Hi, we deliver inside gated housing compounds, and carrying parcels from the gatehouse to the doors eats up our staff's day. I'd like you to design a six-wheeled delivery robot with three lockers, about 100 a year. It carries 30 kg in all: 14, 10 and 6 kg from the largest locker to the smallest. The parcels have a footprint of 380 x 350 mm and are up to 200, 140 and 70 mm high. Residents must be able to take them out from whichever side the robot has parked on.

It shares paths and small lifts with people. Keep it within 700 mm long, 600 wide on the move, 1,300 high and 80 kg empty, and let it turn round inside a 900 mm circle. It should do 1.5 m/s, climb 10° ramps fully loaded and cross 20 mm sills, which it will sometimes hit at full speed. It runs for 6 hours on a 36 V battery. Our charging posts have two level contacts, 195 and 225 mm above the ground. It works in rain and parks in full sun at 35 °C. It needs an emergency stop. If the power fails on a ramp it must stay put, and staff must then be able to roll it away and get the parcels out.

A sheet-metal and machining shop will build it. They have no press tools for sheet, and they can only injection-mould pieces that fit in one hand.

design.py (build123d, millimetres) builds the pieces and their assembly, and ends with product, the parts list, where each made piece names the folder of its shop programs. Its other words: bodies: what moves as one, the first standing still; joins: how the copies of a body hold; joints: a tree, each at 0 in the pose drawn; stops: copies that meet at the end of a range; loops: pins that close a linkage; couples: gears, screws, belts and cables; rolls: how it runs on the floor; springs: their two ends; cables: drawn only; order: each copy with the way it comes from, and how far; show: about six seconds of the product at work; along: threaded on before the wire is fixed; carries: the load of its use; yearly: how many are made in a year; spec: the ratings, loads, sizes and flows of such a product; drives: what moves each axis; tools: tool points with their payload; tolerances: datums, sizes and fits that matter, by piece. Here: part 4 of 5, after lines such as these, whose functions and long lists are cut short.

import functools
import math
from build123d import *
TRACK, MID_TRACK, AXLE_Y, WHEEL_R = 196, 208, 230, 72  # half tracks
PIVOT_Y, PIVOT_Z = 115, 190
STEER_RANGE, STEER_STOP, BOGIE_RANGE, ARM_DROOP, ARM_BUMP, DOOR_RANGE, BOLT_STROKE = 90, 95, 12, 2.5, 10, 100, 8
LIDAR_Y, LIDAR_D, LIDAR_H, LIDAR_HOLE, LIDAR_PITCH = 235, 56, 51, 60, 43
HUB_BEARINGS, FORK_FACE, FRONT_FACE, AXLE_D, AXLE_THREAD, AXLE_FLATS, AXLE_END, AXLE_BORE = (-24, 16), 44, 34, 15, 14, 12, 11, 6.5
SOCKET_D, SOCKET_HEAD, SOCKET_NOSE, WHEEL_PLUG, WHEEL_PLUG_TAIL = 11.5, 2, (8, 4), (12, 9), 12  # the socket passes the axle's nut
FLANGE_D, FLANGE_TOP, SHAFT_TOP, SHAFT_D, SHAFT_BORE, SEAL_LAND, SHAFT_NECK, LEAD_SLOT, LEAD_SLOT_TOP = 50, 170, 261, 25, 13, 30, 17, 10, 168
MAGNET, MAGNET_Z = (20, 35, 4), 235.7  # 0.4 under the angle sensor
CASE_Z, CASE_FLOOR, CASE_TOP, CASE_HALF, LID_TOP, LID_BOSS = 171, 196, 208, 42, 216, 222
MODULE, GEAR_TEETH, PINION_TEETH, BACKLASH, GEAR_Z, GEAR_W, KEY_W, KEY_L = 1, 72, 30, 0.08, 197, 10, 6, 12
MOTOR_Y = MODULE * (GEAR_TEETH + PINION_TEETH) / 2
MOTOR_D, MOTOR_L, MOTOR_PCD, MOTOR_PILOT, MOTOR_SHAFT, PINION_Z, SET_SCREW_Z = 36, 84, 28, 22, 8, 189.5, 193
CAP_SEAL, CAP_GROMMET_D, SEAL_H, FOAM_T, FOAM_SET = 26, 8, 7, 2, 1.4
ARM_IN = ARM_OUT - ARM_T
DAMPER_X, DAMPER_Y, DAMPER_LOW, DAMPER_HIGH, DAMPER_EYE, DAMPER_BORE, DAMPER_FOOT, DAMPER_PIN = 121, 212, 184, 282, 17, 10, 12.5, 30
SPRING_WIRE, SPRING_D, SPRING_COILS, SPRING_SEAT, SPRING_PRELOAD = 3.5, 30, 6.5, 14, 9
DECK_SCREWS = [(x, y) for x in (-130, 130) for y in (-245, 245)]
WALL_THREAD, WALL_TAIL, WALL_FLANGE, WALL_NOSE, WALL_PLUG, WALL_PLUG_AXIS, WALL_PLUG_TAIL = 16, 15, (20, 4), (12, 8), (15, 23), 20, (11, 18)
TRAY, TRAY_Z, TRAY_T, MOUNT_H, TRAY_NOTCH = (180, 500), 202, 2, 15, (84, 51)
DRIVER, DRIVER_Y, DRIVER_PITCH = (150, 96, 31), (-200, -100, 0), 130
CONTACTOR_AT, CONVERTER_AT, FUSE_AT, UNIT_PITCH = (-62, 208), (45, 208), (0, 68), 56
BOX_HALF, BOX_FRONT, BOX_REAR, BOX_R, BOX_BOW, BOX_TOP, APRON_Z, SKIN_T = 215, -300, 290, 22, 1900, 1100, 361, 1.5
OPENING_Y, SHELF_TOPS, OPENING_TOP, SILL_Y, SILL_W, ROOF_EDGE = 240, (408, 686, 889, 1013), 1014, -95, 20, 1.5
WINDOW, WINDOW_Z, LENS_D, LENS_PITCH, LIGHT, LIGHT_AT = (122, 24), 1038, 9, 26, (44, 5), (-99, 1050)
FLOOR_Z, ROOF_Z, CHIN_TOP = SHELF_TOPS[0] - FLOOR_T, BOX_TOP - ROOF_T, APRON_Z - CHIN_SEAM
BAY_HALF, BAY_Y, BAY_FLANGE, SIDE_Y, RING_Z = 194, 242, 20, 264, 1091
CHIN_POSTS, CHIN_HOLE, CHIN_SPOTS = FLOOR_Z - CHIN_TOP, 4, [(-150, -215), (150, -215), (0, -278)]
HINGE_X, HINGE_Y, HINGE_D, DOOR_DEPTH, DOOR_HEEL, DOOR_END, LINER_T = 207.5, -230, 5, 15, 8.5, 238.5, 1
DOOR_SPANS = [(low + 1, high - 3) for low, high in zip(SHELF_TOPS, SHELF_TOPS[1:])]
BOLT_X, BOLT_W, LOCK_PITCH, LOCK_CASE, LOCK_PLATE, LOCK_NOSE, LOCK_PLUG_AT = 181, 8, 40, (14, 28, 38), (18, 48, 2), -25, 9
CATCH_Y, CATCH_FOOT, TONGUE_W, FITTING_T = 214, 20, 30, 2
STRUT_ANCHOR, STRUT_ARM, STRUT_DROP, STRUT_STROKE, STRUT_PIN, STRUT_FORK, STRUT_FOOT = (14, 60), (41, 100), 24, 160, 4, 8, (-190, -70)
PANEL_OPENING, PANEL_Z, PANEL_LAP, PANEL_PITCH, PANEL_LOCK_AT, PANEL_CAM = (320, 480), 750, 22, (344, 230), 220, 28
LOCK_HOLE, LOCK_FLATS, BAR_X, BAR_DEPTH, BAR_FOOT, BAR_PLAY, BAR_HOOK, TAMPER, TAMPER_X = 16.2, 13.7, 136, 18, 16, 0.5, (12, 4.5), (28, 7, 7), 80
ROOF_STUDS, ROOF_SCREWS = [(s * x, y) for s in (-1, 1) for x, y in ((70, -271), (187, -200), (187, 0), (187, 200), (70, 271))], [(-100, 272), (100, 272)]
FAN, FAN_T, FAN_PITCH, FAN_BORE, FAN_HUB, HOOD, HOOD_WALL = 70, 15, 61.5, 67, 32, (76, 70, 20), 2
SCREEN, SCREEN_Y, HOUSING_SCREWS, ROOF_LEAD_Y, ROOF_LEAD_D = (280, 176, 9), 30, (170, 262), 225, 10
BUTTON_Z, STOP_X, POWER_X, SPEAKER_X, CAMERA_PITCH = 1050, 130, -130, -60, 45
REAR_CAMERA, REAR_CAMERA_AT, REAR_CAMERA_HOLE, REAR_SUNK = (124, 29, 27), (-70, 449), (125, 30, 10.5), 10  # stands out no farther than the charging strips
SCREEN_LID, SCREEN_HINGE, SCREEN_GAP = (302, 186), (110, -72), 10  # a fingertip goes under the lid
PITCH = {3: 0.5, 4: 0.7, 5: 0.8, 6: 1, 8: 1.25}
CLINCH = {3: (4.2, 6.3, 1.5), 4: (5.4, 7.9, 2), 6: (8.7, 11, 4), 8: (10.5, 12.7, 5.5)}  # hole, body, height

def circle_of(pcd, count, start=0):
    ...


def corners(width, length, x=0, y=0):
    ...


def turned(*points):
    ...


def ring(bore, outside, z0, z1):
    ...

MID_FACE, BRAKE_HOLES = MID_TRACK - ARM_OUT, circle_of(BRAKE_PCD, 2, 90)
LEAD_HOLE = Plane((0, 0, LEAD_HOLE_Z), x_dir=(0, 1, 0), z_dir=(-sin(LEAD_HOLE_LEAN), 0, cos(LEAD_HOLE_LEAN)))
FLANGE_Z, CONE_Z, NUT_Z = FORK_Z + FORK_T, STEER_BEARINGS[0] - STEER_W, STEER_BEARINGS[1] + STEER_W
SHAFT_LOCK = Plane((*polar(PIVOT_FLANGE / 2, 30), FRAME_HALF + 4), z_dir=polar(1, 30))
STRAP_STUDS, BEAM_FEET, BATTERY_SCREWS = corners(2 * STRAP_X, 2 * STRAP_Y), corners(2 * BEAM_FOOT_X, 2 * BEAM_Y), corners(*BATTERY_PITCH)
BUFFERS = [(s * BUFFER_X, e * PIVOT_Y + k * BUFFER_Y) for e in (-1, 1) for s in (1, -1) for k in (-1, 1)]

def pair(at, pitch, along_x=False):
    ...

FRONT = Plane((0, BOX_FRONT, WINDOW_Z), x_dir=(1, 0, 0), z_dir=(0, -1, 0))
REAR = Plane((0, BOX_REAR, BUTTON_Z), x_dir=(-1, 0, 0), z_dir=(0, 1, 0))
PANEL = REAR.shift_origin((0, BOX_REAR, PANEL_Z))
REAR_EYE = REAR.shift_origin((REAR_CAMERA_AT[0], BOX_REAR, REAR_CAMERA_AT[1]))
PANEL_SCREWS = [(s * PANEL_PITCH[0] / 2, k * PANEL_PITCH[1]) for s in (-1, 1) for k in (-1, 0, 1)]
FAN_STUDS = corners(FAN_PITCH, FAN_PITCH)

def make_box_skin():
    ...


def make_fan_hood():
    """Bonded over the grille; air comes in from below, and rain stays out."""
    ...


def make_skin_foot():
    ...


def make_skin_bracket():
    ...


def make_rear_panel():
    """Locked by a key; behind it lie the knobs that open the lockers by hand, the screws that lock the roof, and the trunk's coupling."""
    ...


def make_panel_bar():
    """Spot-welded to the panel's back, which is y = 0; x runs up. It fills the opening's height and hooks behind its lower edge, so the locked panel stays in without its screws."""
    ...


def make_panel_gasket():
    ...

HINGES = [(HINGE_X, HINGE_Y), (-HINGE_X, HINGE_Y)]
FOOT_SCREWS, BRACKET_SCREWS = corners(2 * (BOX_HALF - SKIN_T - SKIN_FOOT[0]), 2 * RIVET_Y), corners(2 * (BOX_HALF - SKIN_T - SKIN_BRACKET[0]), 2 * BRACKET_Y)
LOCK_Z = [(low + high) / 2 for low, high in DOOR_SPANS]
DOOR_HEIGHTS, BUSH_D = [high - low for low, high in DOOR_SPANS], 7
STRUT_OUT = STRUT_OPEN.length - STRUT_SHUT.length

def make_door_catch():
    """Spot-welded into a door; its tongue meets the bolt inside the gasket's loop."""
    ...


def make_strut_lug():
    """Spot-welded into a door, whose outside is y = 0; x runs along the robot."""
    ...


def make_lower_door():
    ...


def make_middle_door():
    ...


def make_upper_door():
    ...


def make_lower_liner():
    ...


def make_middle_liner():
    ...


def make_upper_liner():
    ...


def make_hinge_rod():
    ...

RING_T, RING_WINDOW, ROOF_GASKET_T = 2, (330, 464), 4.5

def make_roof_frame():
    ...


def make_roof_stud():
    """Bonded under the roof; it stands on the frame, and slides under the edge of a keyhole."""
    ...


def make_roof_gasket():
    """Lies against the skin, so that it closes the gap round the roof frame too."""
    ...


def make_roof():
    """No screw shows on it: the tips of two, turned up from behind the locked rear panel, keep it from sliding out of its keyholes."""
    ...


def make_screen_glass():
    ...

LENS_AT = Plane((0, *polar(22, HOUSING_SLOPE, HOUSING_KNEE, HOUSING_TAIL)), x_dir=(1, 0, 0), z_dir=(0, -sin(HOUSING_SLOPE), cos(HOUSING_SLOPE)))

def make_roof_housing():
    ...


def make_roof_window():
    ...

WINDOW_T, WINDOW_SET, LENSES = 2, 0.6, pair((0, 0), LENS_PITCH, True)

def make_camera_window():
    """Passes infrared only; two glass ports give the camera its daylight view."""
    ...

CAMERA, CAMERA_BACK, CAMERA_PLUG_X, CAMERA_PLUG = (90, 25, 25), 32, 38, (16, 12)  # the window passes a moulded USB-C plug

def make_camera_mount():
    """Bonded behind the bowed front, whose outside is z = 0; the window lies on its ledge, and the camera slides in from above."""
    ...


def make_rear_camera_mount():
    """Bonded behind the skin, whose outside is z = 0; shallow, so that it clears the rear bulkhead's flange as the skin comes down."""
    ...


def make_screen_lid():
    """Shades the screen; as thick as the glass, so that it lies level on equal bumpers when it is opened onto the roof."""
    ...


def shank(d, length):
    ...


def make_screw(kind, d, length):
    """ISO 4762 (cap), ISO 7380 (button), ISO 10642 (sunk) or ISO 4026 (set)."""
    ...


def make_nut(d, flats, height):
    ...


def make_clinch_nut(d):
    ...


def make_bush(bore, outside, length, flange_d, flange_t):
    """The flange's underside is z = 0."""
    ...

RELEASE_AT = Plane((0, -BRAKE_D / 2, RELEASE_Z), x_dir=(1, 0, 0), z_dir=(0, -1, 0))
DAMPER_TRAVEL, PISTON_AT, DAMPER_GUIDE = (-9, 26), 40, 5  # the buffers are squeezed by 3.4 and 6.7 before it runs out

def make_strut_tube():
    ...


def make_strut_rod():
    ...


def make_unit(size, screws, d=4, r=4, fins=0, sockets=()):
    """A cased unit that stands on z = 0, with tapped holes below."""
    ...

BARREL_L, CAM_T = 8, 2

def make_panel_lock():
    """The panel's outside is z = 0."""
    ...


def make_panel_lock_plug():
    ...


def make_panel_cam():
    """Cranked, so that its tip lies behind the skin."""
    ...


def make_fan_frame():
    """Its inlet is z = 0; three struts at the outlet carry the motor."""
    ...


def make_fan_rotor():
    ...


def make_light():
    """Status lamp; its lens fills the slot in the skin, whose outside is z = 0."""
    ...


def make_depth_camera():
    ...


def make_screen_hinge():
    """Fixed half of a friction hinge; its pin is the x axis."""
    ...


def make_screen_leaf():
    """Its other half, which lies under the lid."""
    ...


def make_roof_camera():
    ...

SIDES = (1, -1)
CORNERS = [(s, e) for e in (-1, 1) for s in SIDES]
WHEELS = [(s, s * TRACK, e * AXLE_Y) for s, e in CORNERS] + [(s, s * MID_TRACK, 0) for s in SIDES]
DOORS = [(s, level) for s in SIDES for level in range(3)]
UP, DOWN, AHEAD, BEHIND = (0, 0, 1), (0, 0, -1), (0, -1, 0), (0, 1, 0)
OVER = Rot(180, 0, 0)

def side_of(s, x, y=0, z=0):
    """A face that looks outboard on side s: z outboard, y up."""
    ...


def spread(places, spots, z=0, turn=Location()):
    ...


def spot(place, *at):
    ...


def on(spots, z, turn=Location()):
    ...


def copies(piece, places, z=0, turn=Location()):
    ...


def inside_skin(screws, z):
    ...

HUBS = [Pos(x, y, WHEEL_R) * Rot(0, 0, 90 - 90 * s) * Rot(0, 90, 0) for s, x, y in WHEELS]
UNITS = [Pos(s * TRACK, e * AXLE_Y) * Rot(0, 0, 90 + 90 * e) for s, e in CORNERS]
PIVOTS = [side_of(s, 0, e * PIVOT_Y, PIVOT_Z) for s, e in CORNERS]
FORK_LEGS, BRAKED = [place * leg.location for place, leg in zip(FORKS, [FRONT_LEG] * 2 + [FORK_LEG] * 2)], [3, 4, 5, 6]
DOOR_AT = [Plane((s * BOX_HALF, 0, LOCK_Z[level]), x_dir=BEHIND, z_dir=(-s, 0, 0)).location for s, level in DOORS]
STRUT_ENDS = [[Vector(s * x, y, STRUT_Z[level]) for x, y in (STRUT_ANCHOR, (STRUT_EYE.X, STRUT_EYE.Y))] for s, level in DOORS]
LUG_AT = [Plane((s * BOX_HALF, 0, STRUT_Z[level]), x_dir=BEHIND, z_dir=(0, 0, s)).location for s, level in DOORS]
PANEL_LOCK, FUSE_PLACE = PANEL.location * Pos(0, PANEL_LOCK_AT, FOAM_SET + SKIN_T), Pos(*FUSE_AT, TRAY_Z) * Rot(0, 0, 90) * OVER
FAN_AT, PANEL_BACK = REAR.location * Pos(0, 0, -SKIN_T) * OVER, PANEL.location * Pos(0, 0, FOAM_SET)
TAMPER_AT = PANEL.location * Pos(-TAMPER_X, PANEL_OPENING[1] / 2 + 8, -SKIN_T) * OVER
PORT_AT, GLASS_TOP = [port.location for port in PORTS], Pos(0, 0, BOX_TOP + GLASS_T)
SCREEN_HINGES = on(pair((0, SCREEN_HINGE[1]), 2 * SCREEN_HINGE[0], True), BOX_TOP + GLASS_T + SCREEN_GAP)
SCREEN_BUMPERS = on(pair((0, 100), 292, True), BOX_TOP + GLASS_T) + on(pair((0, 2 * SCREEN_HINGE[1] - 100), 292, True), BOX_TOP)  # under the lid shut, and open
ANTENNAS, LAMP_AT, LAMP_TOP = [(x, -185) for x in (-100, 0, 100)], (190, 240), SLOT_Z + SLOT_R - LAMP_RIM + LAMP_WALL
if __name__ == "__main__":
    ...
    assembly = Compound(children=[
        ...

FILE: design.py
        make_box_skin(),  # Box skin-1
        *copies(make_skin_foot(), inside_skin(FOOT_SCREWS, SHELF_TOPS[0])),  # Skin foot
        *copies(make_skin_bracket(), inside_skin(BRACKET_SCREWS, RING_Z), 0, OVER),  # Skin bracket
        *copies(make_clinch_nut(4), on(FOOT_SCREWS, SHELF_TOPS[0] + SKIN_T) + on(BRACKET_SCREWS, RING_Z - SKIN_T, OVER)),  # Skin nut
        *copies(make_screw("button", 4, 8), on(FOOT_SCREWS, FLOOR_Z, OVER) + on(BRACKET_SCREWS, RING_Z + RING_T)),  # Skin screw
        PANEL.location * make_panel_gasket(),  # Panel gasket-1
        PANEL_BACK * make_rear_panel(),  # Rear panel-1
        *copies(make_panel_bar(), [PANEL_BACK * Plane((s * BAR_X + BAR_FOOT / 2, 0, 0), x_dir=(0, 1, 0), z_dir=(-1, 0, 0)).location for s in SIDES]),  # Panel bar
        TAMPER_AT * make_unit(TAMPER, [], r=1),  # Tamper contact-1
        PANEL_BACK * Pos(-TAMPER_X, PANEL_OPENING[1] / 2 - 8) * OVER * make_unit(TAMPER, [], r=1),  # Tamper magnet-1
        *copies(make_clinch_nut(4), spread([PANEL.location], PANEL_SCREWS, -SKIN_T, OVER)),  # Panel nut
        *copies(make_screw("button", 4, 8), spread([PANEL.location], PANEL_SCREWS, FOAM_SET + SKIN_T)),  # Panel screw
        PANEL_LOCK * make_panel_lock(),  # Panel lock-1
        PANEL_LOCK * make_panel_lock_plug(),  # Panel lock plug-1
        PANEL_LOCK * Pos(0, 0, -SKIN_T) * OVER * make_nut(16, 19, 3),  # Panel lock nut-1
        PANEL_LOCK * make_panel_cam(),  # Panel cam-1
        PANEL_LOCK * Pos(0, 0, -BARREL_L - 0.1 - CAM_T) * OVER * make_screw("button", 4, 6),  # Cam screw-1
        FRONT.location * make_camera_mount(),  # Camera mount-1
        FRONT.location * Pos(0, 0, -WINDOW_SET - WINDOW_T) * make_camera_window(),  # Camera window-1
        *copies(ring(0, LENS_D, 0, WINDOW_T), spread([FRONT.location], LENSES, -WINDOW_SET - WINDOW_T)),  # Lens port
        FRONT.location * Pos(0, 0, -CAMERA_BACK) * make_depth_camera(),  # Depth camera-1
        *copies(make_screw("button", 3, 6), spread([FRONT.location], pair((0, 0), CAMERA_PITCH, True), -CAMERA_BACK - 3, OVER) + spread([REAR_EYE.location], pair((0, 0), CAMERA_PITCH, True), -REAR_SUNK - 3, OVER)),  # Camera screw
        REAR_EYE.location * make_rear_camera_mount(),  # Rear camera mount-1
        REAR_EYE.location * Pos(0, 0, -REAR_SUNK) * make_unit(REAR_CAMERA, pair((0, 0), CAMERA_PITCH, True), 3, 10),  # Rear camera-1
        *copies(make_light(), [side_of(s, BOX_HALF, *LIGHT_AT) for s in SIDES]),  # Status light
        REAR.location * Pos(-SPEAKER_X, 0, -SKIN_T) * turned((0, -14), (9, -14), (9, -8), (18, -3), (18, 0), (16, 0), (0, -4)),  # Speaker-1
        REAR.location * Pos(-POWER_X, 0) * turned((0, -22), (8, -22), (8, 0), (9, 0), (9, 1.5, 0.8), (0, 1.5)),  # Power button-1
        REAR.location * Pos(-POWER_X, 0, -SKIN_T) * OVER * make_nut(16, 19, 3),  # Button nut-1
        REAR.location * Pos(-STOP_X, 0) * turned((0, -34 - SKIN_T), (10, -34 - SKIN_T), (10, -12), (11, -12), (11, 0), (14, 0), (14, 5), (10, 5), (10, 10), (15, 10), (15, 18, 3), (0, 18)),  # Stop button-1
        REAR.location * Pos(-STOP_X, 0, -SKIN_T) * OVER * make_nut(22, 27, 5),  # Stop nut-1
        *copies(turned((0, 0), (2, 0), (2, 25, 0.5), (0, 25)), spread([FAN_AT], FAN_STUDS, -SKIN_T)),  # Fan stud
        FAN_AT * make_fan_frame(),  # Fan frame-1
        FAN_AT * make_fan_rotor(),  # Fan rotor-1
        *copies(make_nut(4, 7, 3.2) + ring(4, 6.4, 3.2, 5), spread([FAN_AT], FAN_STUDS, FAN_T)),  # Fan nut
        REAR.location * make_fan_hood(),  # Fan hood-1
        *copies(make_lower_door(), DOOR_AT[0::3]),  # Lower door
        *copies(make_middle_door(), DOOR_AT[1::3]),  # Middle door
        *copies(make_upper_door(), DOOR_AT[2::3]),  # Upper door
        *copies(make_lower_liner(), DOOR_AT[0::3]),  # Lower liner
        *copies(make_middle_liner(), DOOR_AT[1::3]),  # Middle liner
        *copies(make_upper_liner(), DOOR_AT[2::3]),  # Upper liner
        *copies(make_bush(HINGE_D, BUSH_D, 5, 11, 1), [Pos(s * HINGE_X, HINGE_Y, z) * turn for s, level in DOORS for z, turn in zip(DOOR_SPANS[level], (OVER, Location()))]),  # Door bush
        *copies(make_door_catch(), spread(DOOR_AT, [(CATCH_Y, 0)], SKIN_T)),  # Door catch
        *copies(make_strut_lug(), LUG_AT, -FITTING_T / 2),  # Strut lug
        *copies(make_strut_tube(), [Plane(anchor, x_dir=eye - anchor, z_dir=UP).location for anchor, eye in STRUT_ENDS]),  # Strut tube
        *copies(make_strut_rod(), [Plane(eye, x_dir=anchor - eye, z_dir=UP).location for anchor, eye in STRUT_ENDS]),  # Strut rod
        *copies(turned(*shank(STRUT_PIN, 10), (2, 0), (3.5, 0), (3.5, 2, 1.2), (0, 2)), [Pos(end) for ends in STRUT_ENDS for end in ends], -STRUT_FORK / 2, OVER),  # Strut pin
        *copies(make_hinge_rod(), on(HINGES, FLOOR_Z - 2)),  # Hinge rod
        Pos(0, 0, RING_Z) * make_roof_frame(),  # Roof frame-1
        *copies(make_clinch_nut(4), on(ROOF_SCREWS, RING_Z, OVER)),  # Roof nut
        Pos(0, 0, RING_Z + RING_T) * make_roof_gasket(),  # Roof gasket-1
        Pos(0, 0, ROOF_Z) * make_roof(),  # Roof-1
        *copies(make_roof_stud(), on(ROOF_STUDS, ROOF_Z)),  # Roof stud
        *copies(make_screw("cap", 4, 10), on(ROOF_SCREWS, RING_Z - CLINCH[4][2], OVER)),  # Roof screw
        Pos(0, 0, BOX_TOP) * make_screen_glass(),  # Screen glass-1
        Pos(0, SCREEN_Y, BOX_TOP - SCREEN[2]) * make_unit(SCREEN, [], r=2),  # Screen-1
        *copies(make_unit((70, 20, 3), [], r=2), on(ANTENNAS, ROOF_Z - 3)),  # Antenna
        GLASS_TOP * make_roof_housing(),  # Roof housing-1
        GLASS_TOP * LENS_AT.location * make_roof_camera(),  # Roof camera-1
        GLASS_TOP * LENS_AT.location * Pos(0, 0, -2) * make_roof_window(),  # Roof window-1
        GLASS_TOP * Pos(0, SCREEN_HINGE[1] + 10 + SCREEN_LID[1] / 2, SCREEN_GAP) * make_screen_lid(),  # Screen lid-1
        *copies(make_screen_hinge(), SCREEN_HINGES),  # Screen hinge
        *copies(make_screen_leaf(), SCREEN_HINGES),  # Screen leaf
        *copies(ring(0, 9, 0, SCREEN_GAP), SCREEN_BUMPERS),  # Screen bumper
        *copies(turned((0, -13), (0.3, -13), (1.45, -10.7), (1.45, 0), (2.75, 0), (2.75, 2.4, 1), (0, 2.4)), on([(0, y) for y in HOUSING_SCREWS], ROOF_Z, OVER)),  # Housing screw
    ])


def each(name, *numbers):
    return [f"{name}-{k}" for k in numbers]


def run(name, count, first=1):
    return each(name, *range(first, first + count))


def share(name, k, count):
    """The copies that belong to the k-th wheel, corner or door."""
    return run(name, count, (k - 1) * count + 1)


def made(name, material, finish, **words):
    return {name: {"folder": name.lower().replace(" ", "_"), "material": material, "finish": finish, **words}}


def bought(name, what, material=None, finish=None, grams=None, threads=None, **words):
    given = {"material": material, "finish": finish, "grams": grams, "threads": threads}
    return {name: {"bought": what, **{key: value for key, value in given.items() if value}, **words}}


def thread(d, z0, z1, spots=((0, 0),), male=False, pitch=None):
    return [{"male": male, "d": d, "pitch": pitch or PITCH[d], "from": [x, y, z0], "to": [x, y, z1]} for x, y in spots]


def put(names, way=None, travel=None, **words):
    return {"put": [names] if isinstance(names, str) else names, **({"from": list(way)} if way else {}), **({"travel": travel} if travel else {}), **words}


def group(name, *steps):
    return {"group": name, "steps": list(steps)}


def joined(how, names, to):
    return [[name, to, how] for name in names]


def out(s):
    return (s, 0, 0)


AL, AL_SHEET, SILVER, CHASSIS = "aluminium 6061-T6", "aluminium 5052-H32", "#b9bec1 paint", "#25262b paint"
BRAKE = "thin spring-applied brake 6 N m, 36 V 14 W, 84 x 21, enclosed, with floating disc, and hand release by a pin-hexagon key with a monitoring contact"
GEAR_MOTOR = "planetary gear motor 36 mm, brushless, IP65, 36 V, 40 W, 50:1, 48 rpm, 2.5 N m, 7 N m peak, keyed shaft"
TAPER_BEARING, DAMPER = "taper roller bearing 32005, 25 x 47 x 15", "oil damper 21 x 58, stroke 35, blows off at 400 N, with eye and spring seat"
BUFFER, FAN_NAME = "rubber stop buffer 25 x 15, 150 N/mm, M6 stud", "axial fan 70 x 70 x 15, IP55, 12 V 3 W, 55 m3/h, with speed signal"
WALL_POLES = {"Drive": "3 x 10 A and 11 signal contacts", "Steering": "four poles of 8 A", "Tub": "six poles of 8 A"}
STRUT, CAM_LOCK = "gas spring 4/12, stroke 160, 25 N, damped in any position, with fork ends", "cam lock 16 x 8, flats 13.5, keyed alike"
PIECES = {
    **made("Frame pan", AL_SHEET, "aluminium"), **made("Frame side", AL_SHEET, "aluminium"), **made("Deck", AL_SHEET, "aluminium"),
    **made("Riser beam", "mild steel S235", "black paint"), **made("Battery strap", AL_SHEET, "aluminium"), **made("Strap pad", "foam", "black foam"),
    **made("Tray", AL_SHEET, "aluminium"), **made("Power board", "FR4", "green plastic"), **made("Steering board", "FR4", "green plastic"), **made("Lock board", "FR4", "green plastic"),
    **made("Shaft flange", AL, "aluminium"), **made("Cross shaft", "alloy steel 42CrMo4", "nickel"), **made("Bogie", AL, "black anodised"),
    **made("Rear arm", AL, "black anodised"), **made("Pivot hub", AL, "aluminium"), **made("Rear spring", "spring steel", "black paint"),
    **made("Damper pivot", "steel C45", "nickel"), **made("Battery hatch", AL_SHEET, "black anodised"), **made("Deck seal", "foam", "black foam"),
    **made("Gear case", AL, "black anodised"), **made("Gear lid", AL, "black anodised"),
    **made("Steering shaft", "alloy steel 42CrMo4", "zinc steel", threads=thread(SHAFT_D, MAGNET_Z, NUT_Z - 1, male=True, pitch=1.5)),
    **made("Steering gear", "steel C45", "steel"), **made("Pinion", "steel C45", "steel"), **made("Steering cap", "ABS", "black plastic"),
    **made("Front fork", "structural steel S355", "black paint"), **made("Fork", "structural steel S500MC", "black paint"),
    **made("Front axle", "alloy steel 42CrMo4", "zinc steel"), **made("Corner axle", "alloy steel 42CrMo4", "zinc steel"), **made("Middle axle", "alloy steel 42CrMo4", "zinc steel"),
    **made("Front sleeve", "stainless steel 420", "stainless steel"), **made("Corner sleeve", "stainless steel 420", "stainless steel"), **made("Middle sleeve", "stainless steel 420", "stainless steel"),
    **made("Drum", AL, "black anodised"), **made("Hub cover", AL, "black anodised"), **made("Rim", AL, "black anodised"),
    **made("Tyre", "rubber NR", "black rubber"), **made("Wheel cap", "ABS", "#3a3b3e paint"),
    **made("Belly tub", "ABS", CHASSIS), **made("Tub rim", "ABS", "black plastic"), **made("Cowl", "ABS", CHASSIS), **made("Sonar bezel", "ABS", CHASSIS),
    **made("Left tail lamp", "PA12", "#e4e4dc plastic"), **made("Right tail lamp", "PA12", "#e4e4dc plastic"),
    **made("Dock block", "acetal (POM)", "black plastic"), **made("Charging strip", "copper", "nickel"), **made("Box spacer", AL, "aluminium"),
    **made("Box floor", AL_SHEET, "aluminium"), **made("Floor rail", "aluminium 6063-T6", "aluminium"), **made("Front bulkhead", AL_SHEET, "aluminium"),
    **made("Rear bulkhead", AL_SHEET, "aluminium"), **made("Shelf", AL_SHEET, "aluminium"), **made("Top shelf", AL_SHEET, "aluminium"),
    **made("Side frame", AL_SHEET, "black anodised"), **made("Door gasket", "foam", "black foam"), **made("Chin plate", "ABS", SILVER),
    **made("Box skin", AL_SHEET, SILVER), **made("Camera mount", "PA12", "black plastic"), **made("Camera window", "acrylic", "#08080a plastic"),
    **made("Lower door", AL_SHEET, SILVER), **made("Middle door", AL_SHEET, SILVER), **made("Upper door", AL_SHEET, SILVER),
    **made("Lower liner", AL_SHEET, "aluminium"), **made("Middle liner", AL_SHEET, "aluminium"), **made("Upper liner", AL_SHEET, "aluminium"),
    **made("Door catch", AL_SHEET, SILVER), **made("Strut lug", AL_SHEET, SILVER), **made("Strut anchor", AL_SHEET, "aluminium"), **made("Hinge rod", "stainless steel 304", "stainless steel"),
    **made("Skin foot", AL_SHEET, SILVER), **made("Skin bracket", AL_SHEET, SILVER), **made("Sill", AL_SHEET, SILVER), **made("Rear panel", AL_SHEET, SILVER),
    **made("Panel bar", AL_SHEET, SILVER), **made("Fan hood", "PA12", SILVER), **made("Panel gasket", "foam", "black foam"), **made("Cap gasket", "foam", "black foam"),
    **made("Roof frame", AL_SHEET, "aluminium"), **made("Roof gasket", "foam", "black foam"), **made("Roof", "ABS", SILVER), **made("Roof stud", AL, "aluminium"),
    **made("Screen glass", "PC", "#15171b plastic"), **made("Roof housing", "PA12", CHASSIS), **made("Roof window", "acrylic", "#39455c plastic"),
    **made("Rear camera mount", "PA12", "black plastic"), **made("Screen lid", "ABS", "white plastic"),

    **{name: {"bought": size, "finish": "stainless steel"} for name, size in {
        "Belly nut": "CLINCH M4", "Cowl nut": "CLINCH M4", "Buffer nut": "CLINCH M6", "Deck nut": "CLINCH M6", "Strap stud": "STUD M4x12", "Board standoff": "STANDOFF M3x8",
        "Rim standoff": "STANDOFF M4x8", "Tray screw": "ISO7380 M4x6", "Unit screw": "ISO7380 M4x8", "Board screw": "ISO7380 M3x6", "Deck screw": "ISO7380 M6x12",
        "Lidar screw": "ISO4762 M3x8", "Beam bolt": "ISO4762 M8x16", "Flange screw": "ISO4762 M5x10", "Hub screw": "ISO4762 M5x18", "Damper nut": "CLINCH M6",
        "Damper washer": "ISO7089 M6", "Damper screw": "ISO4017 M6x40", "Damper bolt": "ISO4762 M6x40", "Lock nut": "CLINCH M3", "Frame nut": "CLINCH M4", "Frame screw": "ISO7380 M4x8",
        "Hatch nut": "CLINCH M4", "Hatch screw": "ISO7380 M4x8", "Battery screw": "ISO7380 M4x8", "Fuse screw": "ISO7380 M4x8", "Socket stud": "STUD M4x12", "Socket nut": "ISO10511 M4",
        "Skin nut": "CLINCH M4", "Skin screw": "ISO7380 M4x8", "Panel nut": "CLINCH M4", "Panel screw": "ISO7380 M4x8", "Cam screw": "ISO7380 M4x6",
        "Case bolt": "ISO7380 M6x20", "Stop pin": "ISO2338 5x14", "Lid dowel": "ISO2338 6x12", "Lid screw": "ISO4762 M5x12", "Motor screw": "ISO4762 M3x10",
        "Set screw": "ISO4026 M4x5", "Shaft screw": "ISO4026 M4x16", "Rear brake screw": "ISO4762 M4x16", "Fork screw": "ISO7380 M5x18", "Axle nut": "ISO4035 M14x1.5",
        "Cover screw": "ISO4762 M3x10", "Rim screw": "ISO7380 M4x10", "Brake screw": "ISO4762 M4x30", "Shell screw": "ISO7380 M4x10", "Strip screw": "ISO10642 M4x20",
        "Strip nut": "ISO10511 M4", "Box bolt": "ISO4762 M8x20", "Chin screw": "ISO7380 M3x10", "Lock screw": "ISO7380 M3x6", "Camera screw": "ISO7380 M3x6",
        "Housing screw": "TAPPING 2.9x13", "Case dowel": "ISO2338 6x20", "Tub screw": "ISO7380 M4x16", "Tub washer": "ISO7089 M4", "Roof nut": "CLINCH M4", "Roof screw": "ISO4762 M4x10",
        "Fan stud": "STUD M4x25", "Fan nut": "ISO10511 M4", "Hub inner ring": "BEARING 6002", "Hub outer ring": "BEARING 6002"}.items()},
    **{name: {"bought": f"blind rivet 4 x {length}, dome, aluminium", "material": "aluminium", "finish": "aluminium", "grams": 0.4, "set": True}
       for name, length in (("Rail rivet", 10), ("Floor rivet", 8), ("Shelf rivet", 8), ("Frame rivet", 8))},
    **bought("Cover O-ring", "ORING 79x1.5", "rubber NBR", "black rubber"), **bought("Motor O-ring", "ORING 33x1", "rubber NBR", "black rubber"),

    **bought("Steering inner ring", TAPER_BEARING, "bearing steel 100Cr6", "steel", 74), **bought("Steering outer ring", TAPER_BEARING, "bearing steel 100Cr6", "steel", 36),
    **bought("Beam nut", "self-clinching nut M8", "steel", "zinc steel", 4, thread(8, -0.9, 5.5)),
    **bought("Box nut", "self-clinching nut M8", "steel", "zinc steel", 4, thread(8, -0.9, 5.5)),
    **bought("Grommet", "membrane grommet for a 25 mm hole, 3 mm panel, EPDM", "rubber", "black rubber", 3, flexible=True),
    **bought("Cap screw", "button-head sealing screw M3 x 25 with an O-ring under its head", "stainless steel", "stainless steel", 1.5, thread(3, 0, -25, male=True)),
    **bought("Brake spacer", "spacer sleeve 4.3 x 10 x 10", "stainless steel", "stainless steel", 5),
    **bought("Tray pillar", "hexagon standoff M4 x 85, tapped both ends", "aluminium", "aluminium", 9, thread(4, 0, 12) + thread(4, 73, 85)),
    **bought("Board pillar", "hexagon standoff M3 x 25, male and female", "brass", "nickel", 5, thread(3, 17, 25) + thread(3, 0, -6, male=True)),
    **bought("Chin pillar", "hexagon standoff M3 x 45, tapped both ends", "aluminium", "aluminium", 3, thread(3, 0, 8) + thread(3, CHIN_POSTS - 8, CHIN_POSTS)),
    **bought("Mount stud", "rubber buffer mount 15 x 15 M4, stud and tapped hole", "steel", "zinc steel", 3, thread(4, 0, -10, male=True)),
    **bought("Mount rubber", "rubber buffer mount 15 x 15 M4, stud and tapped hole", "rubber", "black rubber", 2),
    **bought("Mount top", "rubber buffer mount 15 x 15 M4, stud and tapped hole", "steel", "zinc steel", 3, thread(4, MOUNT_H, 10.5)),
    **bought("Buffer stud", BUFFER, "steel", "zinc steel", 10, thread(6, 0, -10, male=True)),
    **bought("Buffer", BUFFER, "rubber", "black rubber", 7),
    **bought("Pivot bush", "flanged plain bush 20 x 23 x 16.5, flange 30, plastic", "PA6", "dark grey plastic", 3),
    **bought("Door bush", "flanged plain bush 5 x 7 x 5, flange 11, plastic", "PA6", "dark grey plastic", 0.2),
    **bought("Axle washer", "wedge-locking washer pair DIN 25201, 15.2 x 23 x 3.4", "stainless steel", "stainless steel", 6),
    **bought("Lead bush", "rubber cable bush for a 6.6 mm hole and a 3 mm lead", "rubber", "black rubber", 0.4),
    **bought("Lead tie", "cable tie 4.8 x 120, weatherproof", "PA6", "black plastic", 0.6, flexible=True),
    **bought("Lead clip", "push-in cable clip 10 x 6 for a 5.5 mm hole", "PA6", "black plastic", 0.6),
    **bought("Axle socket", "sealed hub motor socket 11.5 mm, 3 x 10 A and 7 signal contacts, IP67", "PA6", "black plastic", 3,
             thread(SOCKET_NOSE[0], SOCKET_HEAD + SOCKET_NOSE[1], SOCKET_HEAD, male=True, pitch=0.5)),
    **bought("Wheel plug", "sealed angled hub motor plug with coupling nut, 3 x 10 A and 7 signal contacts, IP67, on its torsion cable", "PA6", "black plastic", 5,
             thread(SOCKET_NOSE[0], 0, SOCKET_NOSE[1] + 0.5, pitch=0.5)),
    **{name: words for kind, poles in WALL_POLES.items() for name, words in {
        **bought(f"{kind} socket", f"sealed panel socket M16 x 1 with its gasket, {poles}, IP67", "PA6", "black plastic", 9,
                 thread(WALL_THREAD, 0, -WALL_TAIL, male=True, pitch=1) + thread(WALL_NOSE[0], WALL_FLANGE[1] + WALL_NOSE[1], WALL_FLANGE[1], male=True, pitch=1)),
        **bought(f"{kind} plug", f"sealed angled plug with coupling nut and cord grip, {poles}, IP67", "PA6", "black plastic", 12,
                 thread(WALL_NOSE[0], WALL_FLANGE[1], WALL_FLANGE[1] + WALL_NOSE[1] + 1, pitch=1))}.items()},
    **bought("Wall nut", "panel nut M16 x 1", "brass", "nickel", 3, thread(WALL_THREAD, 0, 3, pitch=1)),
    **bought("Cap grommet", "grommet for an 8 mm hole, 2 mm panel, seals on leads of 3 to 4 mm, EPDM", "rubber", "black rubber", 0.4, flexible=True),
    **bought("Lamp coupling", "sealed two-pole coupling 36 V 2 A, with adhesive foot", "PA6", "black plastic", 4),
    **bought("Trunk coupling", "sealed twelve-pole coupling 20 mm, 5 A a contact, with adhesive saddle", "PA6", "black plastic", 40),
    **bought("Pack socket", "floating blind-mate battery socket, 2 x 60 A, 10 A service and signal contacts, float 1.5 mm", "PA6", "black plastic", 45),
    **bought("Strut tube", STRUT, "steel", "black paint", 70), **bought("Strut rod", STRUT, "steel", "chrome", 27),
    **bought("Strut pin", "grooved pin with round head ISO 8746 4 x 10", "stainless steel", "stainless steel", 1.3),
    **bought("Panel lock", CAM_LOCK, "zinc", "chrome", 8, thread(16, 0, -BARREL_L, male=True, pitch=1)),
    **bought("Panel lock plug", CAM_LOCK, "zinc", "chrome", 7, thread(4, -BARREL_L - 0.1, 5.9 - BARREL_L)),
    **bought("Panel lock nut", "panel nut M16 x 1", "brass", "nickel", 3, thread(16, 0, 3, pitch=1)),
    **bought("Panel cam", "cranked cam 28 x 13 x 2 for a cam lock", "steel", "zinc steel", 7),
    **bought("Lead sleeve", "silicone sleeve 4.5 x 6.3 x 12", "silicone", "black rubber", 0.2),
    **bought("Hole plug", "rubber blanking plug for an 8.7 mm hole, 3 mm panel", "rubber", "black rubber", 0.4, flexible=True),
    **bought("Shim", "shim ring DIN 988 20 x 28 x 1", "stainless steel", "stainless steel", 2),
    **bought("Circlip", "shaft circlip DIN 471 20 x 1.2, groove 19 x 1.3", "spring steel", "blackened steel", 1.3, flexible=True),
    **bought("Damper body", DAMPER, "aluminium", "black anodised", 60),
    **bought("Damper rod", DAMPER, "steel", "chrome", 16, thread(6, 16, 7.5, male=True)),
    **bought("Damper eye", "rod eye M6, bushed bore 10, with spring seat", "aluminium", "black anodised", 14, thread(6, SPRING_SEAT, SPRING_SEAT - 8)),
    **bought("Steering seal", "rotary shaft seal 30 x 47 x 7, type AS, nbr", "rubber", "black rubber", 12),
    **bought("Cap seal", "rotary shaft seal 17 x 26 x 7, type AS, nbr", "rubber", "black rubber", 4),
    **bought("Hub seal", "rotary shaft seal 20 x 30 x 7, type AS, nbr", "rubber", "black rubber", 5),
    **bought("Key", "parallel key DIN 6885 A 6 x 6 x 12", "steel C45", "steel", 3),
    **bought("Ring nut", "self-locking bearing nut KMK 5, M25 x 1.5", "steel", "steel", 36, thread(SHAFT_D, 0, 9, pitch=1.5)),
    **bought("Steering magnet", "two-track nonius ring magnet 35 x 20 x 4, 32 and 31 pole pairs, axial, on a steel carrier", "steel", "dark grey plastic", 16),
    **bought("Steering motor", GEAR_MOTOR, "steel", "black paint", 420, thread(3, 0, 7, circle_of(MOTOR_PCD, 4, 45))),
    **bought("Motor shaft", GEAR_MOTOR, "steel C45", "steel", 14),
    **bought("Stator", "frameless outer-rotor motor 82 x 24, 36 V, 100 W, 3 N m, 20 poles", "electrical steel and copper", "copper", 410),
    **bought("Rotor", "frameless outer-rotor motor 82 x 24, 36 V, 100 W, 3 N m, 20 poles", "steel", "steel", 205),
    **bought("Wheel sensor", "ring board with three Hall sensors and 1024-line encoder reader, 5 V", "FR4", "green plastic", 5),
    **bought("Wheel magnet", "multipole ring magnet 44 x 35 x 2", "ferrite", "dark grey plastic", 5),
    **bought("Brake body", BRAKE, "steel", "blackened steel", 560, thread(4, -FORK_FACE, 10 - FORK_FACE, BRAKE_HOLES)),
    **bought("Brake disc", BRAKE, "aluminium", "black anodised", 30), **bought("Brake release", BRAKE, "steel", "blackened steel", 4),
    **bought("Battery", "lithium-ion battery pack 36 V 20 Ah, cased, with blind-mate plug, protection board and thermistor", "ABS", "#1f5fbf plastic", 4900, thread(4, 0, 8, BATTERY_SCREWS)),
    **bought("Wheel driver", "dual hub motor driver 24 to 48 V, 2 x 15 A, CAN, with a settable limit on braking current; coasts when its supply drops", "aluminium", "black anodised", 400, thread(4, 0, 8, pair((0, 0), DRIVER_PITCH, True))),
    **bought("Contactor", "sealed DC contactor 48 V 50 A, coil 36 V 3 W, with precharge resistor", "PA6", "black plastic", 130, thread(4, 0, 8, pair((0, 0), UNIT_PITCH))),
    **bought("Converter", "DC converter 36 V to 12 V 10 A, potted", "aluminium", "aluminium", 280, thread(4, 0, 8, pair((0, 0), UNIT_PITCH))),
    **bought("Main fuse", "MIDI fuse 58 V 40 A in its holder", "PA6", "red plastic", 45, thread(4, 0, 8, pair((0, 0), UNIT_PITCH))),
    **bought("Lidar", "2D lidar 56 x 51, 12 V 2 W, IP65", "PC", "#101014 plastic", 120, thread(3, 0, 8, corners(LIDAR_PITCH, LIDAR_PITCH))),
    **bought("Sonar probe", "sealed ultrasonic sensor 16 mm, 5 V", "aluminium", "#1a1a1d paint", 10),
    **bought("Lamp strip", "sealed LED bar 70 mm, 36 V 1 W", "PC", "white plastic", 3),
    **bought("Lock", "geared motor lock 12 V 6 W, sprung bevelled bolt, stroke 8, pull 30 N, opens under 70 N of side load, with door switch and release knob", "steel", "zinc steel", 60),
    **bought("Lock bolt", "geared motor lock 12 V 6 W, sprung bevelled bolt, stroke 8, pull 30 N, opens under 70 N of side load, with door switch and release knob", "stainless steel", "stainless steel", 10),
    **bought("Computer", "fanless embedded computer 12 V 25 W", "aluminium", "black anodised", 800, thread(4, 0, 8, pair((0, 0), 90))),
    **bought("Modem", "4G and Wi-Fi router with satellite receiver, 12 V 4 W", "aluminium", "grey paint", 200, thread(4, 0, 8, pair((0, 0), UNIT_PITCH))),
    **bought("Depth camera", "stereo depth camera 90 x 25 x 25, USB 3, 5 V 2 W", "aluminium", "black anodised", 72, thread(3, 0, 8, pair((0, 0), CAMERA_PITCH, True))),
    **bought("Lens port", "cover glass 9 x 2, anti-reflection coated", "glass", "#2c3644 plastic", 0.3),
    **bought("Rear camera", "sealed stereo depth camera 124 x 29 x 27, IP65, USB 3 by an angled plug, 5 V 2 W", "aluminium", "black anodised", 130, thread(3, 0, 8, pair((0, 0), CAMERA_PITCH, True))),
    **bought("Screen hinge", "friction hinge 30 wide, 0.3 N m, for bonding", "zinc", "black paint", 16),
    **bought("Screen leaf", "friction hinge 30 wide, 0.3 N m, for bonding", "zinc", "black paint", 16),
    **bought("Screen bumper", "adhesive rubber bumper 9 x 10", "rubber", "black rubber", 0.7),
    **bought("Roof camera", "camera module 14 mm, USB, 5 V 1 W", "aluminium", "black anodised", 6),
    **bought("Status light", "LED light bar 44 x 5, 12 V 0.3 W", "PC", "white plastic", 6),
    **bought("Speaker", "weatherproof speaker 36 mm, 8 ohm 3 W", "steel", "black plastic", 25),
    **bought("Power button", "panel push button 16 mm, 36 V 2 A, IP65", "stainless steel", "stainless steel", 14, thread(16, 0, -12, male=True, pitch=1)),
    **bought("Button nut", "panel nut M16 x 1", "brass", "nickel", 3, thread(16, 0, 3, pitch=1)),
    **bought("Stop button", "sealed one-piece emergency stop switch with a low head, for a 22 mm hole, turn to reset, two break contacts, with lead", "PA6", "red plastic", 30, thread(22, 0, -12, male=True, pitch=1.5)),
    **bought("Stop nut", "panel nut M22 x 1.5", "brass", "nickel", 10, thread(22, 0, 5, pitch=1.5)),
    **bought("Screen", "outdoor touch screen 12 inch, -30 to 85 C, dims itself when hot, 12 V 6 W", "glass", "black plastic", 520),
    **bought("Fan frame", FAN_NAME, "PBT-GF30", "black plastic", 32), **bought("Fan rotor", FAN_NAME, "PBT-GF30", "black plastic", 22),
    **bought("Tamper contact", "adhesive reed contact 28 x 7 x 7, with lead", "ABS", "white plastic", 3),
    **bought("Tamper magnet", "adhesive magnet 28 x 7 x 7 for a reed contact", "ABS", "white plastic", 4),
    **bought("Antenna", "adhesive antenna 70 x 20", "ABS", "black plastic", 6),
}

PLACE_NAMES = ["front left", "front right", "rear left", "rear right", "middle left", "middle right"]
ARM_NAMES = ["left bogie", "right bogie", "left rear arm", "right rear arm"]
ARM_COPIES = ["Bogie-1", "Bogie-2", "Rear arm-1", "Rear arm-2"]
AXLES, SLEEVES = [run(f"Front {name}", 2) + run(f"Corner {name}", 2) + run(f"Middle {name}", 2) for name in ("axle", "sleeve")]
FORK_COPIES = run("Front fork", 2) + run("Fork", 2)
CARRIERS = [f"{place} steering" for place in PLACE_NAMES[:4]] + ARM_NAMES[:2]
LEVELS = ["Lower", "Middle", "Upper"]
BODIES = {"frame": []}
JOINS, JOINTS, STOPS, COUPLES, LOOPS, SPRINGS, DRIVES = [], [], [], [], [], [], []
WHEEL_STEPS, ARM_STEPS, DOOR_STEPS = [], [], []


def of(k, *names):
    return [f"{name}-{k}" for name in names]


def joint(name, kind, parent, at, axis, span=None, **words):
    JOINTS.append({"name": name, "type": kind, "on": parent, "moves": name, "at": list(at), "axis": list(axis), **({"range": list(span)} if span else {}), **words})


for k, (s, e) in enumerate(CORNERS, 1):
    place, arm_name, arm_copy = PLACE_NAMES[k - 1], ARM_NAMES[k - 1], ARM_COPIES[k - 1]
    steering, pinion = f"{place} steering", f"{place} pinion"
    inner, outer, bushes = share("Steering inner ring", k, 2), share("Steering outer ring", k, 2), share("Pivot bush", k, 2)
    case, lid, shaft, gear, motor, hub = of(k, "Gear case", "Gear lid", "Steering shaft", "Steering gear", "Steering motor", "Pivot hub")
    BODIES[arm_name] = [arm_copy, case, lid, motor, hub, *outer, *bushes, *of(k, "Steering seal", "Steering board", "Steering cap", "Cap gasket", "Cap seal", "Motor O-ring"),
                        *(copy for name in ("Lid dowel", "Case dowel", "Cap grommet") for copy in share(name, k, 2)),
                        *(copy for name in ("Hub screw", "Case bolt", "Lid screw", "Motor screw", "Board pillar", "Cap screw") for copy in share(name, k, 4))]
    BODIES[steering] = [shaft, gear, *inner, FORK_COPIES[k - 1], *of(k, "Key", "Stop pin", "Ring nut", "Steering magnet", "Lead clip"), *share("Fork screw", k, 6)]
    BODIES[pinion] = of(k, "Pinion", "Motor shaft", "Set screw")
    JOINS += joined("press", bushes, hub) + joined("press", [outer[0], f"Steering seal-{k}", *share("Lid dowel", k, 2), *share("Case dowel", k, 2)], case) + [[lid, case, "glue"]]
    JOINS += [[outer[1], lid, "press"], [inner[0], shaft, "press"], [f"Stop pin-{k}", gear, "press"], [f"Steering magnet-{k}", shaft, "glue"], [f"Circlip-{k}", f"Cross shaft-{(k + 1) // 2}", "snap"]]
    JOINS += [[*of(k, "Cap seal", "Steering cap"), "press"], [f"Cap gasket-{k}", lid, "glue"], [f"Lead clip-{k}", FORK_COPIES[k - 1], "snap"], *joined("snap", share("Cap grommet", k, 2), f"Steering cap-{k}")]
    span = (-BOGIE_RANGE, BOGIE_RANGE) if e < 0 else (-ARM_DROOP, ARM_BUMP)
    joint(arm_name, "hinge", "frame", (s * ARM_IN, e * PIVOT_Y, PIVOT_Z), (1, 0, 0), span, holds_by="load")  # passive: the ground moves it
    STOPS += [{"joint": arm_name, "at": angle, "between": [arm_copy, buffer]} for angle, buffer in zip(span, share("Buffer", k, 2))]
    joint(steering, "hinge", arm_name, (s * TRACK, e * AXLE_Y, CASE_FLOOR), UP, (-STEER_RANGE, STEER_RANGE))  # the controller's limit; the pin stops it at STEER_STOP
    joint(pinion, "hinge", arm_name, (s * TRACK, e * (AXLE_Y - MOTOR_Y), LID_TOP), UP)
    COUPLES.append({"follows": pinion, "drive": steering, "ratio": -GEAR_TEETH / PINION_TEETH, "between": [f"Pinion-{k}", gear]})
    DRIVES.append({"joint": steering, "by": [motor, f"Motor shaft-{k}"], "rated": 5, "peak": 12, "speed": 120})
    toward = tuple((UNITS[k - 1] * Pos(1, 0)).position - UNITS[k - 1].position)
    ARM_STEPS += [
        group(f"{place} lid", put(lid), put([inner[1], outer[1]], UP, 20), put(f"Motor O-ring-{k}", UP, 8), put([motor, f"Motor shaft-{k}"], UP, 35), put(share("Motor screw", k, 4), DOWN, 20),
              put(f"Pinion-{k}", DOWN, 25), put(f"Set screw-{k}", toward, 12)),
        group(f"{place} gear", put(gear), put(f"Stop pin-{k}", DOWN, 15)),
        group(f"{place} cap", put(f"Steering cap-{k}"), put([f"Cap seal-{k}", *share("Cap grommet", k, 2)], UP, 12)),
        group(f"{place} unit", put(case), put(share("Case dowel", k, 2), out(-s), 15), put([inner[0], outer[0]], DOWN, 30), put(f"Steering seal-{k}", DOWN, 12), put(shaft, DOWN, 100),
              put(f"Key-{k}", path=[[0, -e * 5, 0], [0, 0, 65]]), put(f"@{place} gear", UP, 70), put(share("Lid dowel", k, 2), UP, 15), put(f"@{place} lid", UP, 70),
              put(share("Lid screw", k, 4), UP, 20), put(f"Ring nut-{k}", UP, 40), put(f"Steering magnet-{k}", UP, 30), put(share("Board pillar", k, 4), UP, 25), put(f"Cap gasket-{k}", UP, 90),
              put(f"Steering board-{k}", UP, 70), put(f"@{place} cap", UP, 90), put(share("Cap screw", k, 4), UP, 30), put(FORK_COPIES[k - 1], DOWN, 20), put(share("Fork screw", k, 6), DOWN, 20),
              put(f"Lead clip-{k}", out(-s), 12))]
    steps = [put(hub), put(bushes[0], out(-s), 20), put(bushes[1], out(s), 20), put(arm_copy, out(s), 25), put(share("Hub screw", k, 4), out(s), 25),
             put(f"@{place} unit", out(s), 30), put(share("Case bolt", k, 4), out(-s), 25)]
    if e < 0:
        BODIES[arm_name].append(f"Lead tie-{k}")
        JOINS.append([f"Lead tie-{k}", arm_copy, "tie"])
    else:
        j, damper, rod = k - 2, f"{place} damper", f"{place} damper rod"
        foot, head = (s * DAMPER_X, DAMPER_Y, DAMPER_LOW), (s * DAMPER_X, DAMPER_Y, DAMPER_HIGH)
        BODIES[arm_name] += of(j, "Damper pivot", "Damper washer", "Damper screw")
        BODIES[damper], BODIES[rod] = of(j, "Damper body"), of(j, "Damper rod", "Damper eye")
        joint(damper, "hinge", arm_name, foot, (1, 0, 0))
        joint(rod, "slide", damper, head, DOWN, DAMPER_TRAVEL)
        LOOPS.append({"between": [rod, "frame"], "at": head, "axis": (1, 0, 0)})
        SPRINGS.append({"copy": f"Rear spring-{j}", "from": [damper, (*foot[:2], DAMPER_LOW + SPRING_SEAT)], "to": [rod, (*head[:2], DAMPER_HIGH - SPRING_SEAT)]})
        ARM_STEPS.append(group(damper, put(of(j, "Damper body", "Damper rod")), put(f"Rear spring-{j}", UP, 70), put(f"Damper eye-{j}", UP, 15)))
        steps += [put(f"Damper pivot-{j}", out(-s), 20), put(f"@{damper}", out(-s), 40), put(f"Damper washer-{j}", out(-s), 10), put(f"Damper screw-{j}", out(-s), 45), put(f"Damper pivot-{k}", out(-s), 25)]
    ARM_STEPS += [group(arm_name, *steps), put(f"@{arm_name}", out(s), 90), put(f"Shim-{k}", out(s), 12), put(f"Circlip-{k}", out(s), 10)]
    if e > 0:
        ARM_STEPS += [put(f"Damper washer-{k}", out(s), 10), put(f"Damper bolt-{k - 2}", out(s), 50)]

for k, (s, x, y) in enumerate(WHEELS, 1):
    wheel, carrier, axle_copy = f"{PLACE_NAMES[k - 1]} wheel", CARRIERS[k - 1], AXLES[k - 1]
    inner, outer = share("Hub inner ring", k, 2), share("Hub outer ring", k, 2)
    drum, cover, rim, stator, rotor = of(k, "Drum", "Hub cover", "Rim", "Stator", "Rotor")
    socket_copy, plug_copy, screws = *of(k, "Axle socket", "Wheel plug"), share("Cover screw", k, 6)
    BODIES[carrier] += [axle_copy, SLEEVES[k - 1], stator, *inner, socket_copy, plug_copy, *of(k, "Wheel sensor", "Lead sleeve", "Axle washer", "Axle nut")]
    BODIES[wheel] = [drum, cover, rim, rotor, *outer, *of(k, "Tyre", "Wheel cap", "Wheel magnet", "Hub seal", "Cover O-ring"), *screws, *share("Rim screw", k, 6)]
    JOINS += joined("press", [stator, *inner, f"Lead sleeve-{k}"], axle_copy) + [[rotor, drum, "glue"], [outer[1], drum, "press"]] + joined("press", [outer[0], f"Hub seal-{k}"], cover)
    JOINS += [[f"Wheel sensor-{k}", stator, "glue"], [f"Wheel magnet-{k}", drum, "glue"], [f"Tyre-{k}", rim, "overmould"], [f"Wheel cap-{k}", rim, "snap"]]
    JOINS += [[socket_copy, axle_copy, "glue"]]
    joint(wheel, "hinge", carrier, (x, y, WHEEL_R), (1, 0, 0))
    DRIVES.append({"joint": wheel, "by": [stator, rotor], "rated": 3, "peak": 8, "speed": 1380, "brake": k in BRAKED})
    if k in BRAKED:
        j, release, knob = BRAKED.index(k) + 1, f"{PLACE_NAMES[k - 1]} brake release", Plane(HUBS[k - 1] * RELEASE_AT.location)
        fixings = [f"Lead bush-{j}", *share("Rear brake screw", j, 2)] if j < 3 else share("Brake screw", j - 2, 2)
        spacers = share("Brake spacer", j - 2, 2) * (j > 2)
        BODIES[carrier] += [f"Brake body-{j}", *fixings, *spacers]
        BODIES[wheel].append(f"Brake disc-{j}")
        BODIES[release] = of(j, "Brake release")
        JOINS += [[f"Lead bush-{j}", f"Fork-{j}", "press"]] * (j < 3)
        joint(release, "hinge", carrier, knob.origin, knob.z_dir, holds_by=of(j, "Brake release", "Brake body"))
        WHEEL_STEPS += [*([put([*spacers, SLEEVES[k - 1]], out(s), 15)] if spacers else []), put(of(j, "Brake body", "Brake disc", "Brake release"), out(s), 100), put(fixings, out(-s), 32)]
    steps = [put(axle_copy), put(f"Lead sleeve-{k}", Plane(HUBS[k - 1] * LEAD_HOLE.location).z_dir, 18), put(stator, out(s), 45), put(f"Wheel sensor-{k}", out(s), 20), put(socket_copy, out(-s), 12),
             put(f"@{wheel} drum", out(s), 50), put(f"@{wheel} cover", out(-s), 75), *[put(SLEEVES[k - 1], out(-s), 65)] * (k < 5), put(screws, out(-s), 40), put(f"@{wheel} tyre", out(s), 60),
             put(share("Rim screw", k, 6), out(s), 25), put(f"Wheel cap-{k}", out(s), 20)]
    WHEEL_STEPS += [group(f"{wheel} drum", put(drum), put([inner[1], outer[1]], out(-s), 50), put(f"Wheel magnet-{k}", out(-s), 40), put(rotor, out(-s), 35)),
                    group(f"{wheel} cover", put(cover), put([inner[0], outer[0]], out(s), 15), put(f"Hub seal-{k}", out(-s), 12), put(f"Cover O-ring-{k}", out(s), 8)),
                    group(f"{wheel} tyre", put(rim), put(f"Tyre-{k}", out(s), 60)), group(wheel, *steps), put(f"@{wheel}", out(s), 110),
                    put(f"Axle washer-{k}", out(-s), 20), put(f"Axle nut-{k}", out(-s), 18), put(plug_copy, out(-s), 10)]

# A gas strut opens each door with 0.8 to 2.2 N m, against 0.4 N m of its weight on a slope of 10 degrees; run out, it is the door's stop, on a lever of 87:
# a knock of 100 N on the door's edge pulls it with 540 N
for k, (s, level) in enumerate(DOORS, 1):
    side, j = "left" if s > 0 else "right", 1 + (s < 0)
    name, bolt = f"{LEVELS[level].lower()} {side} door", f"{LEVELS[level].lower()} {side} bolt"
    panel, lining = of(j, f"{LEVELS[level]} door", f"{LEVELS[level]} liner")
    bushes, pins, (anchor, eye) = share("Door bush", k, 2), share("Strut pin", k, 2), STRUT_ENDS[k - 1]
    strut, rod, fittings, ends = f"{name} strut", f"{name} strut rod", of(k, "Door catch", "Strut lug"), of(k, "Strut tube", "Strut rod")
    BODIES[name], BODIES[bolt], BODIES[strut], BODIES[rod] = [panel, lining, *bushes, *fittings], [f"Lock bolt-{k}"], [ends[0], pins[0]], [ends[1], pins[1]]
    JOINS += joined("press", bushes, panel) + joined("weld", fittings, panel) + [[lining, panel, "glue"]] + [[pin, end, "press"] for pin, end in zip(pins, ends)]
    joint(bolt, "slide", "frame", (s * BOLT_X, BAY_Y + LOCK_NOSE, LOCK_Z[level]), BEHIND, (0, BOLT_STROKE))
    joint(name, "hinge", "frame", (s * HINGE_X, HINGE_Y, LOCK_Z[level]), (0, 0, -s), (0, DOOR_RANGE), after={bolt: BOLT_STROKE}, holds_by=[f"Lock bolt-{k}", fittings[0]])
    joint(strut, "hinge", "frame", anchor, UP)
    joint(rod, "slide", strut, eye, (eye - anchor).normalized(), (STRUT_OUT - STRUT_STROKE, STRUT_OUT))
    LOOPS.append({"between": [rod, name], "at": list(eye), "axis": UP})
    STOPS += [{"joint": name, "at": DOOR_RANGE, "between": ends[::-1]}, *({"joint": bolt, "at": at, "between": of(k, "Lock bolt", "Lock")} for at in (0, BOLT_STROKE))]
    DRIVES.append({"joint": bolt, "by": of(k, "Lock", "Lock bolt"), "rated": 20, "peak": 30, "speed": 30})
    DOOR_STEPS += [put(ends, out(s), 210), put(pins[0], DOWN, 15),
                   group(name, put(panel), put(fittings, out(-s), 20), put(bushes[0], DOWN, 10), put(bushes[1], UP, 10), put(lining, out(-s), 60)),
                   put(f"@{name}", out(s), 70, aside={f"Lock bolt-{k}": [0, BOLT_STROKE, 0]}),
                   put(pins[1], path=[[0, 0, -30], [410, 0, 0]], aside={copy: [100, 0, 0] for copy in BODIES[f"{LEVELS[level].lower()} left door"]})  # through the bay, with the left door open
                   if s < 0 else put(pins[1], DOWN, 15)]

BODIES["panel lock"] = of(1, "Panel lock plug", "Panel cam", "Cam screw")
joint("panel lock", "hinge", "frame", PANEL_LOCK.position, BEHIND, holds_by=of(1, "Panel lock plug", "Panel lock"))
BODIES["fan"] = ["Fan rotor-1"]
joint("fan", "hinge", "frame", FAN_AT.position, AHEAD)
BODIES["screen lid"] = ["Screen lid-1", *run("Screen leaf", 2)]
joint("screen lid", "hinge", "frame", spot(GLASS_TOP, 0, SCREEN_HINGE[1], SCREEN_GAP), (1, 0, 0), (0, 180), holds_by=["Screen leaf-1", "Screen hinge-1"])
STOPS += [{"joint": "screen lid", "at": at, "between": ["Screen lid-1", bumper]} for at, bumper in ((0, "Screen bumper-1"), (180, "Screen bumper-3"))]
JOINS += joined("glue", run("Screen leaf", 2), "Screen lid-1") + joined("glue", run("Screen hinge", 2) + run("Screen bumper", 2), "Screen glass-1") + joined("glue", run("Screen bumper", 2, 3), "Roof-1")
JOINS += [["Rear camera-1", "Rear camera mount-1", "glue"]]  # bedded in sealant, against rain


def side_copy(spot):
    return f"Frame side-{1 + (spot[0] < 0)}"


# Clinched nuts, studs and standoffs are squeezed into the sheet, which flows into their undercut
# Plastic bushes, seals, sleeves and m6 dowels come oversize and are drawn at their bore's size; the hub bearings' inner rings are a light j6 fit
# Every screw that goes into metal takes medium thread locker; the glue is MS polymer, but retaining compound on rotors and magnets, flange sealant under the gear lids,
# methacrylate on the tub's rim and the roof's studs, and tape on foam and panes
JOINS += joined("weld", run("Frame side", 2), "Frame pan-1")  # TIG, stitched inside the corners and sealed between the stitches
JOINS += [[f"Shaft flange-{k}", other, "glue"] for k in range(1, 5) for other in (f"Frame side-{2 - k % 2}", f"Cross shaft-{(k + 1) // 2}")]  # bedded in sealant
JOINS += joined("glue", run("Frame side", 2), "Deck-1")  # the screws hold the deck; it is bedded on both flanges in butyl that doesn't set, and peels off for service
JOINS += joined("glue", run("Deck seal", 2) + run("Lamp coupling", 2), "Deck-1") + [[*of(k, "Hole plug", "Frame side"), "snap"] for k in (1, 2)]
JOINS += joined("press", run("Lock nut", 12), "Rear bulkhead-1") + [[f"Frame nut-{k}", "Front bulkhead-1" if k < 3 else "Rear bulkhead-1", "press"] for k in range(1, 5)]
JOINS += joined("press", run("Belly nut", 4) + run("Hatch nut", 8) + run("Strap stud", 4), "Frame pan-1") + joined("press", run("Socket stud", 2), "Battery strap-2") + joined("press", run("Board standoff", 4), "Tray-1")
JOINS += joined("press", run("Board standoff", 4, 5), "Top shelf-1") + joined("press", run("Roof nut", 2), "Roof frame-1") + joined("press", run("Rim standoff", 8), "Deck-1")
JOINS += [[f"{name}-{k}", side_copy(spot), "press"] for name, spots in (("Buffer nut", BUFFERS), ("Deck nut", DECK_SCREWS), ("Beam nut", BEAM_FEET)) for k, spot in enumerate(spots, 1)]
JOINS += [[f"{name}-{k}", f"Riser beam-{2 - k % 2}", "press"] for name in ("Box nut", "Cowl nut") for k in range(1, 5)]
JOINS += [[f"Grommet-{k}", host, "snap"] for k, host in enumerate(["Deck-1"] * 3 + ["Box floor-1"], 1)]
JOINS += [[f"Strap pad-{k}", f"Battery strap-{k}", "glue"] for k in (1, 2)] + [[*of(k, "Damper nut", "Frame side"), "press"] for k in (1, 2)]
JOINS += joined("glue", [*run("Sonar bezel", 10), "Tub rim-1"], "Belly tub-1") + [[f"Sonar probe-{k}", f"Sonar bezel-{k}", "glue"] for k in range(1, 11)]
JOINS += joined("glue", ["Left tail lamp-1", "Right tail lamp-1"], "Cowl-1") + [["Lamp strip-1", "Right tail lamp-1", "glue"], ["Lamp strip-2", "Left tail lamp-1", "glue"]]
JOINS += [[f"Door gasket-{k}", f"Side frame-{k}", "glue"] for k in (1, 2)] + [[f"Hinge rod-{k}", "Top shelf-1", "rests"] for k in (1, 2)]
JOINS += joined("glue", ["Panel gasket-1", "Camera mount-1", "Rear camera mount-1", "Speaker-1", "Fan hood-1", "Tamper contact-1", *run("Status light", 2)], "Box skin-1") + [["Tamper magnet-1", "Rear panel-1", "glue"]]
JOINS += [*joined("glue", ["Camera mount-1", *run("Lens port", 2)], "Camera window-1"), ["Roof gasket-1", "Roof frame-1", "glue"], ["Screen-1", "Screen glass-1", "glue"]]
JOINS += joined("glue", ["Screen glass-1", *run("Antenna", 3), *run("Roof stud", 10)], "Roof-1") + joined("glue", ["Roof camera-1", "Roof window-1", "Screen glass-1"], "Roof housing-1")
JOINS += joined("weld", run("Skin foot", 4) + run("Skin bracket", 4), "Box skin-1") + joined("press", run("Panel nut", 6) + run("Fan stud", 4), "Box skin-1")  # spot welds, before coating
JOINS += joined("weld", run("Panel bar", 2), "Rear panel-1") + [[f"Strut anchor-{k}", shelf, "weld"] for k, shelf in enumerate([*run("Shelf", 2), "Top shelf-1"], 1)]
JOINS += [[f"Skin nut-{k}", angle, "press"] for k, angle in enumerate(run("Skin foot", 4) + run("Skin bracket", 4), 1)]
JOINS += joined("glue", run("Sill", 2), "Box floor-1") + [["Trunk coupling-1", "Rear bulkhead-1", "glue"]]
BULKHEADS = ["Front bulkhead-1", "Rear bulkhead-1"]
JOINS += joined("glue", run("Side frame", 2) + BULKHEADS, "Box floor-1")  # every seam and corner relief of the bays takes a bead of sealant
JOINS += [[wall, frame, "glue"] for frame in run("Side frame", 2) for wall in [*BULKHEADS, *run("Shelf", 2), "Top shelf-1"]]

# Service. Battery: eight screws from below; with it out, the chassis' fuses lie open. Wheel: its plug and one nut. Lock: two screws in its bay, and its plug.
# Dead robot: the rear panel's key opens the way to the knobs of the six locks, and a quarter turn of the service key in each brake lets it roll.
# Rear panel: six screws and the key; then it tilts out at the top, and lifts off its hooks. Door: strut pin, roof, roof frame and hinge rod.
# Top bay: rear panel and two screws behind it; the roof slides to the left, and its leads let it be lifted aside.
# Belly tub: wheels off, then its two plugs and twelve screws, all from below. Steering unit: then its two plugs and four bolts. Damper: its upper bolt and the arm's circlip.
# Every lead outside the bay ends in a plug on the frame's side, so none of this opens the bay.
# Drivers and power board: trunk coupling and four bolts free the box; then cowl with its two couplings, beams, lidar plugs, the rim's screws and the deck.
# The bay is wired before the deck goes on; trunk, lidar and lamp leads are pushed up through its grommets, which come off with them.
WALL_SOCKETS = [(f"{kind} socket-{k}", f"{kind} plug-{k}", SIDES[(k - 1) % 2]) for kind, count in (("Drive", 6), ("Steering", 4), ("Tub", 2)) for k in range(1, count + 1)]
SOCKET_STEPS = [step for k, (name, _, s) in enumerate(WALL_SOCKETS, 1) for step in (put(name, out(s), 20), put(f"Wall nut-{k}", out(-s), 15))]
PANEL_COPIES = [*run("Panel bar", 2), *of(1, "Rear panel", "Tamper magnet", "Panel lock", "Panel lock nut"), *BODIES["panel lock"]]
ORDER = [
    put("Frame pan-1"), put("Frame side-1", out(1), 30), put("Frame side-2", out(-1), 30), put(run("Strap stud", 4), DOWN, 20),
    put(run("Belly nut", 4) + run("Hatch nut", 8) + run("Buffer nut", 8), UP, 10), put(run("Deck nut", 4) + run("Beam nut", 4), DOWN, 10),
    put(["Hole plug-1", "Damper nut-2"], out(1), 10), put(["Hole plug-2", "Damper nut-1"], out(-1), 10),
    *SOCKET_STEPS[:8], *SOCKET_STEPS[12:], group("strap 1", put("Battery strap-1"), put("Strap pad-1", DOWN, 80)),
    group("strap 2", put("Battery strap-2"), put(run("Socket stud", 2), DOWN, 15), put("Strap pad-2", DOWN, 80), put("Pack socket-1", UP, 15), put(run("Socket nut", 2), UP, 25)),
    put("@strap 1", UP, 220), put("@strap 2", UP, 220), put(run("Tray pillar", 4), UP, 210),
    *(put(of(k, "Mount stud", "Mount rubber", "Mount top"), UP, 130) for k in range(1, 5)),
    *(step for k, (s, e) in enumerate(CORNERS, 1) for step in (put(f"Shaft flange-{k}", out(s), 15), put(share("Flange screw", k, 3), out(-s), 15))),
    put(run("Cross shaft", 2), out(1), 290), *(put(f"Shaft screw-{k}", Plane(pivot * SHAFT_LOCK.location).z_dir, 22) for k, pivot in enumerate(PIVOTS, 1)),
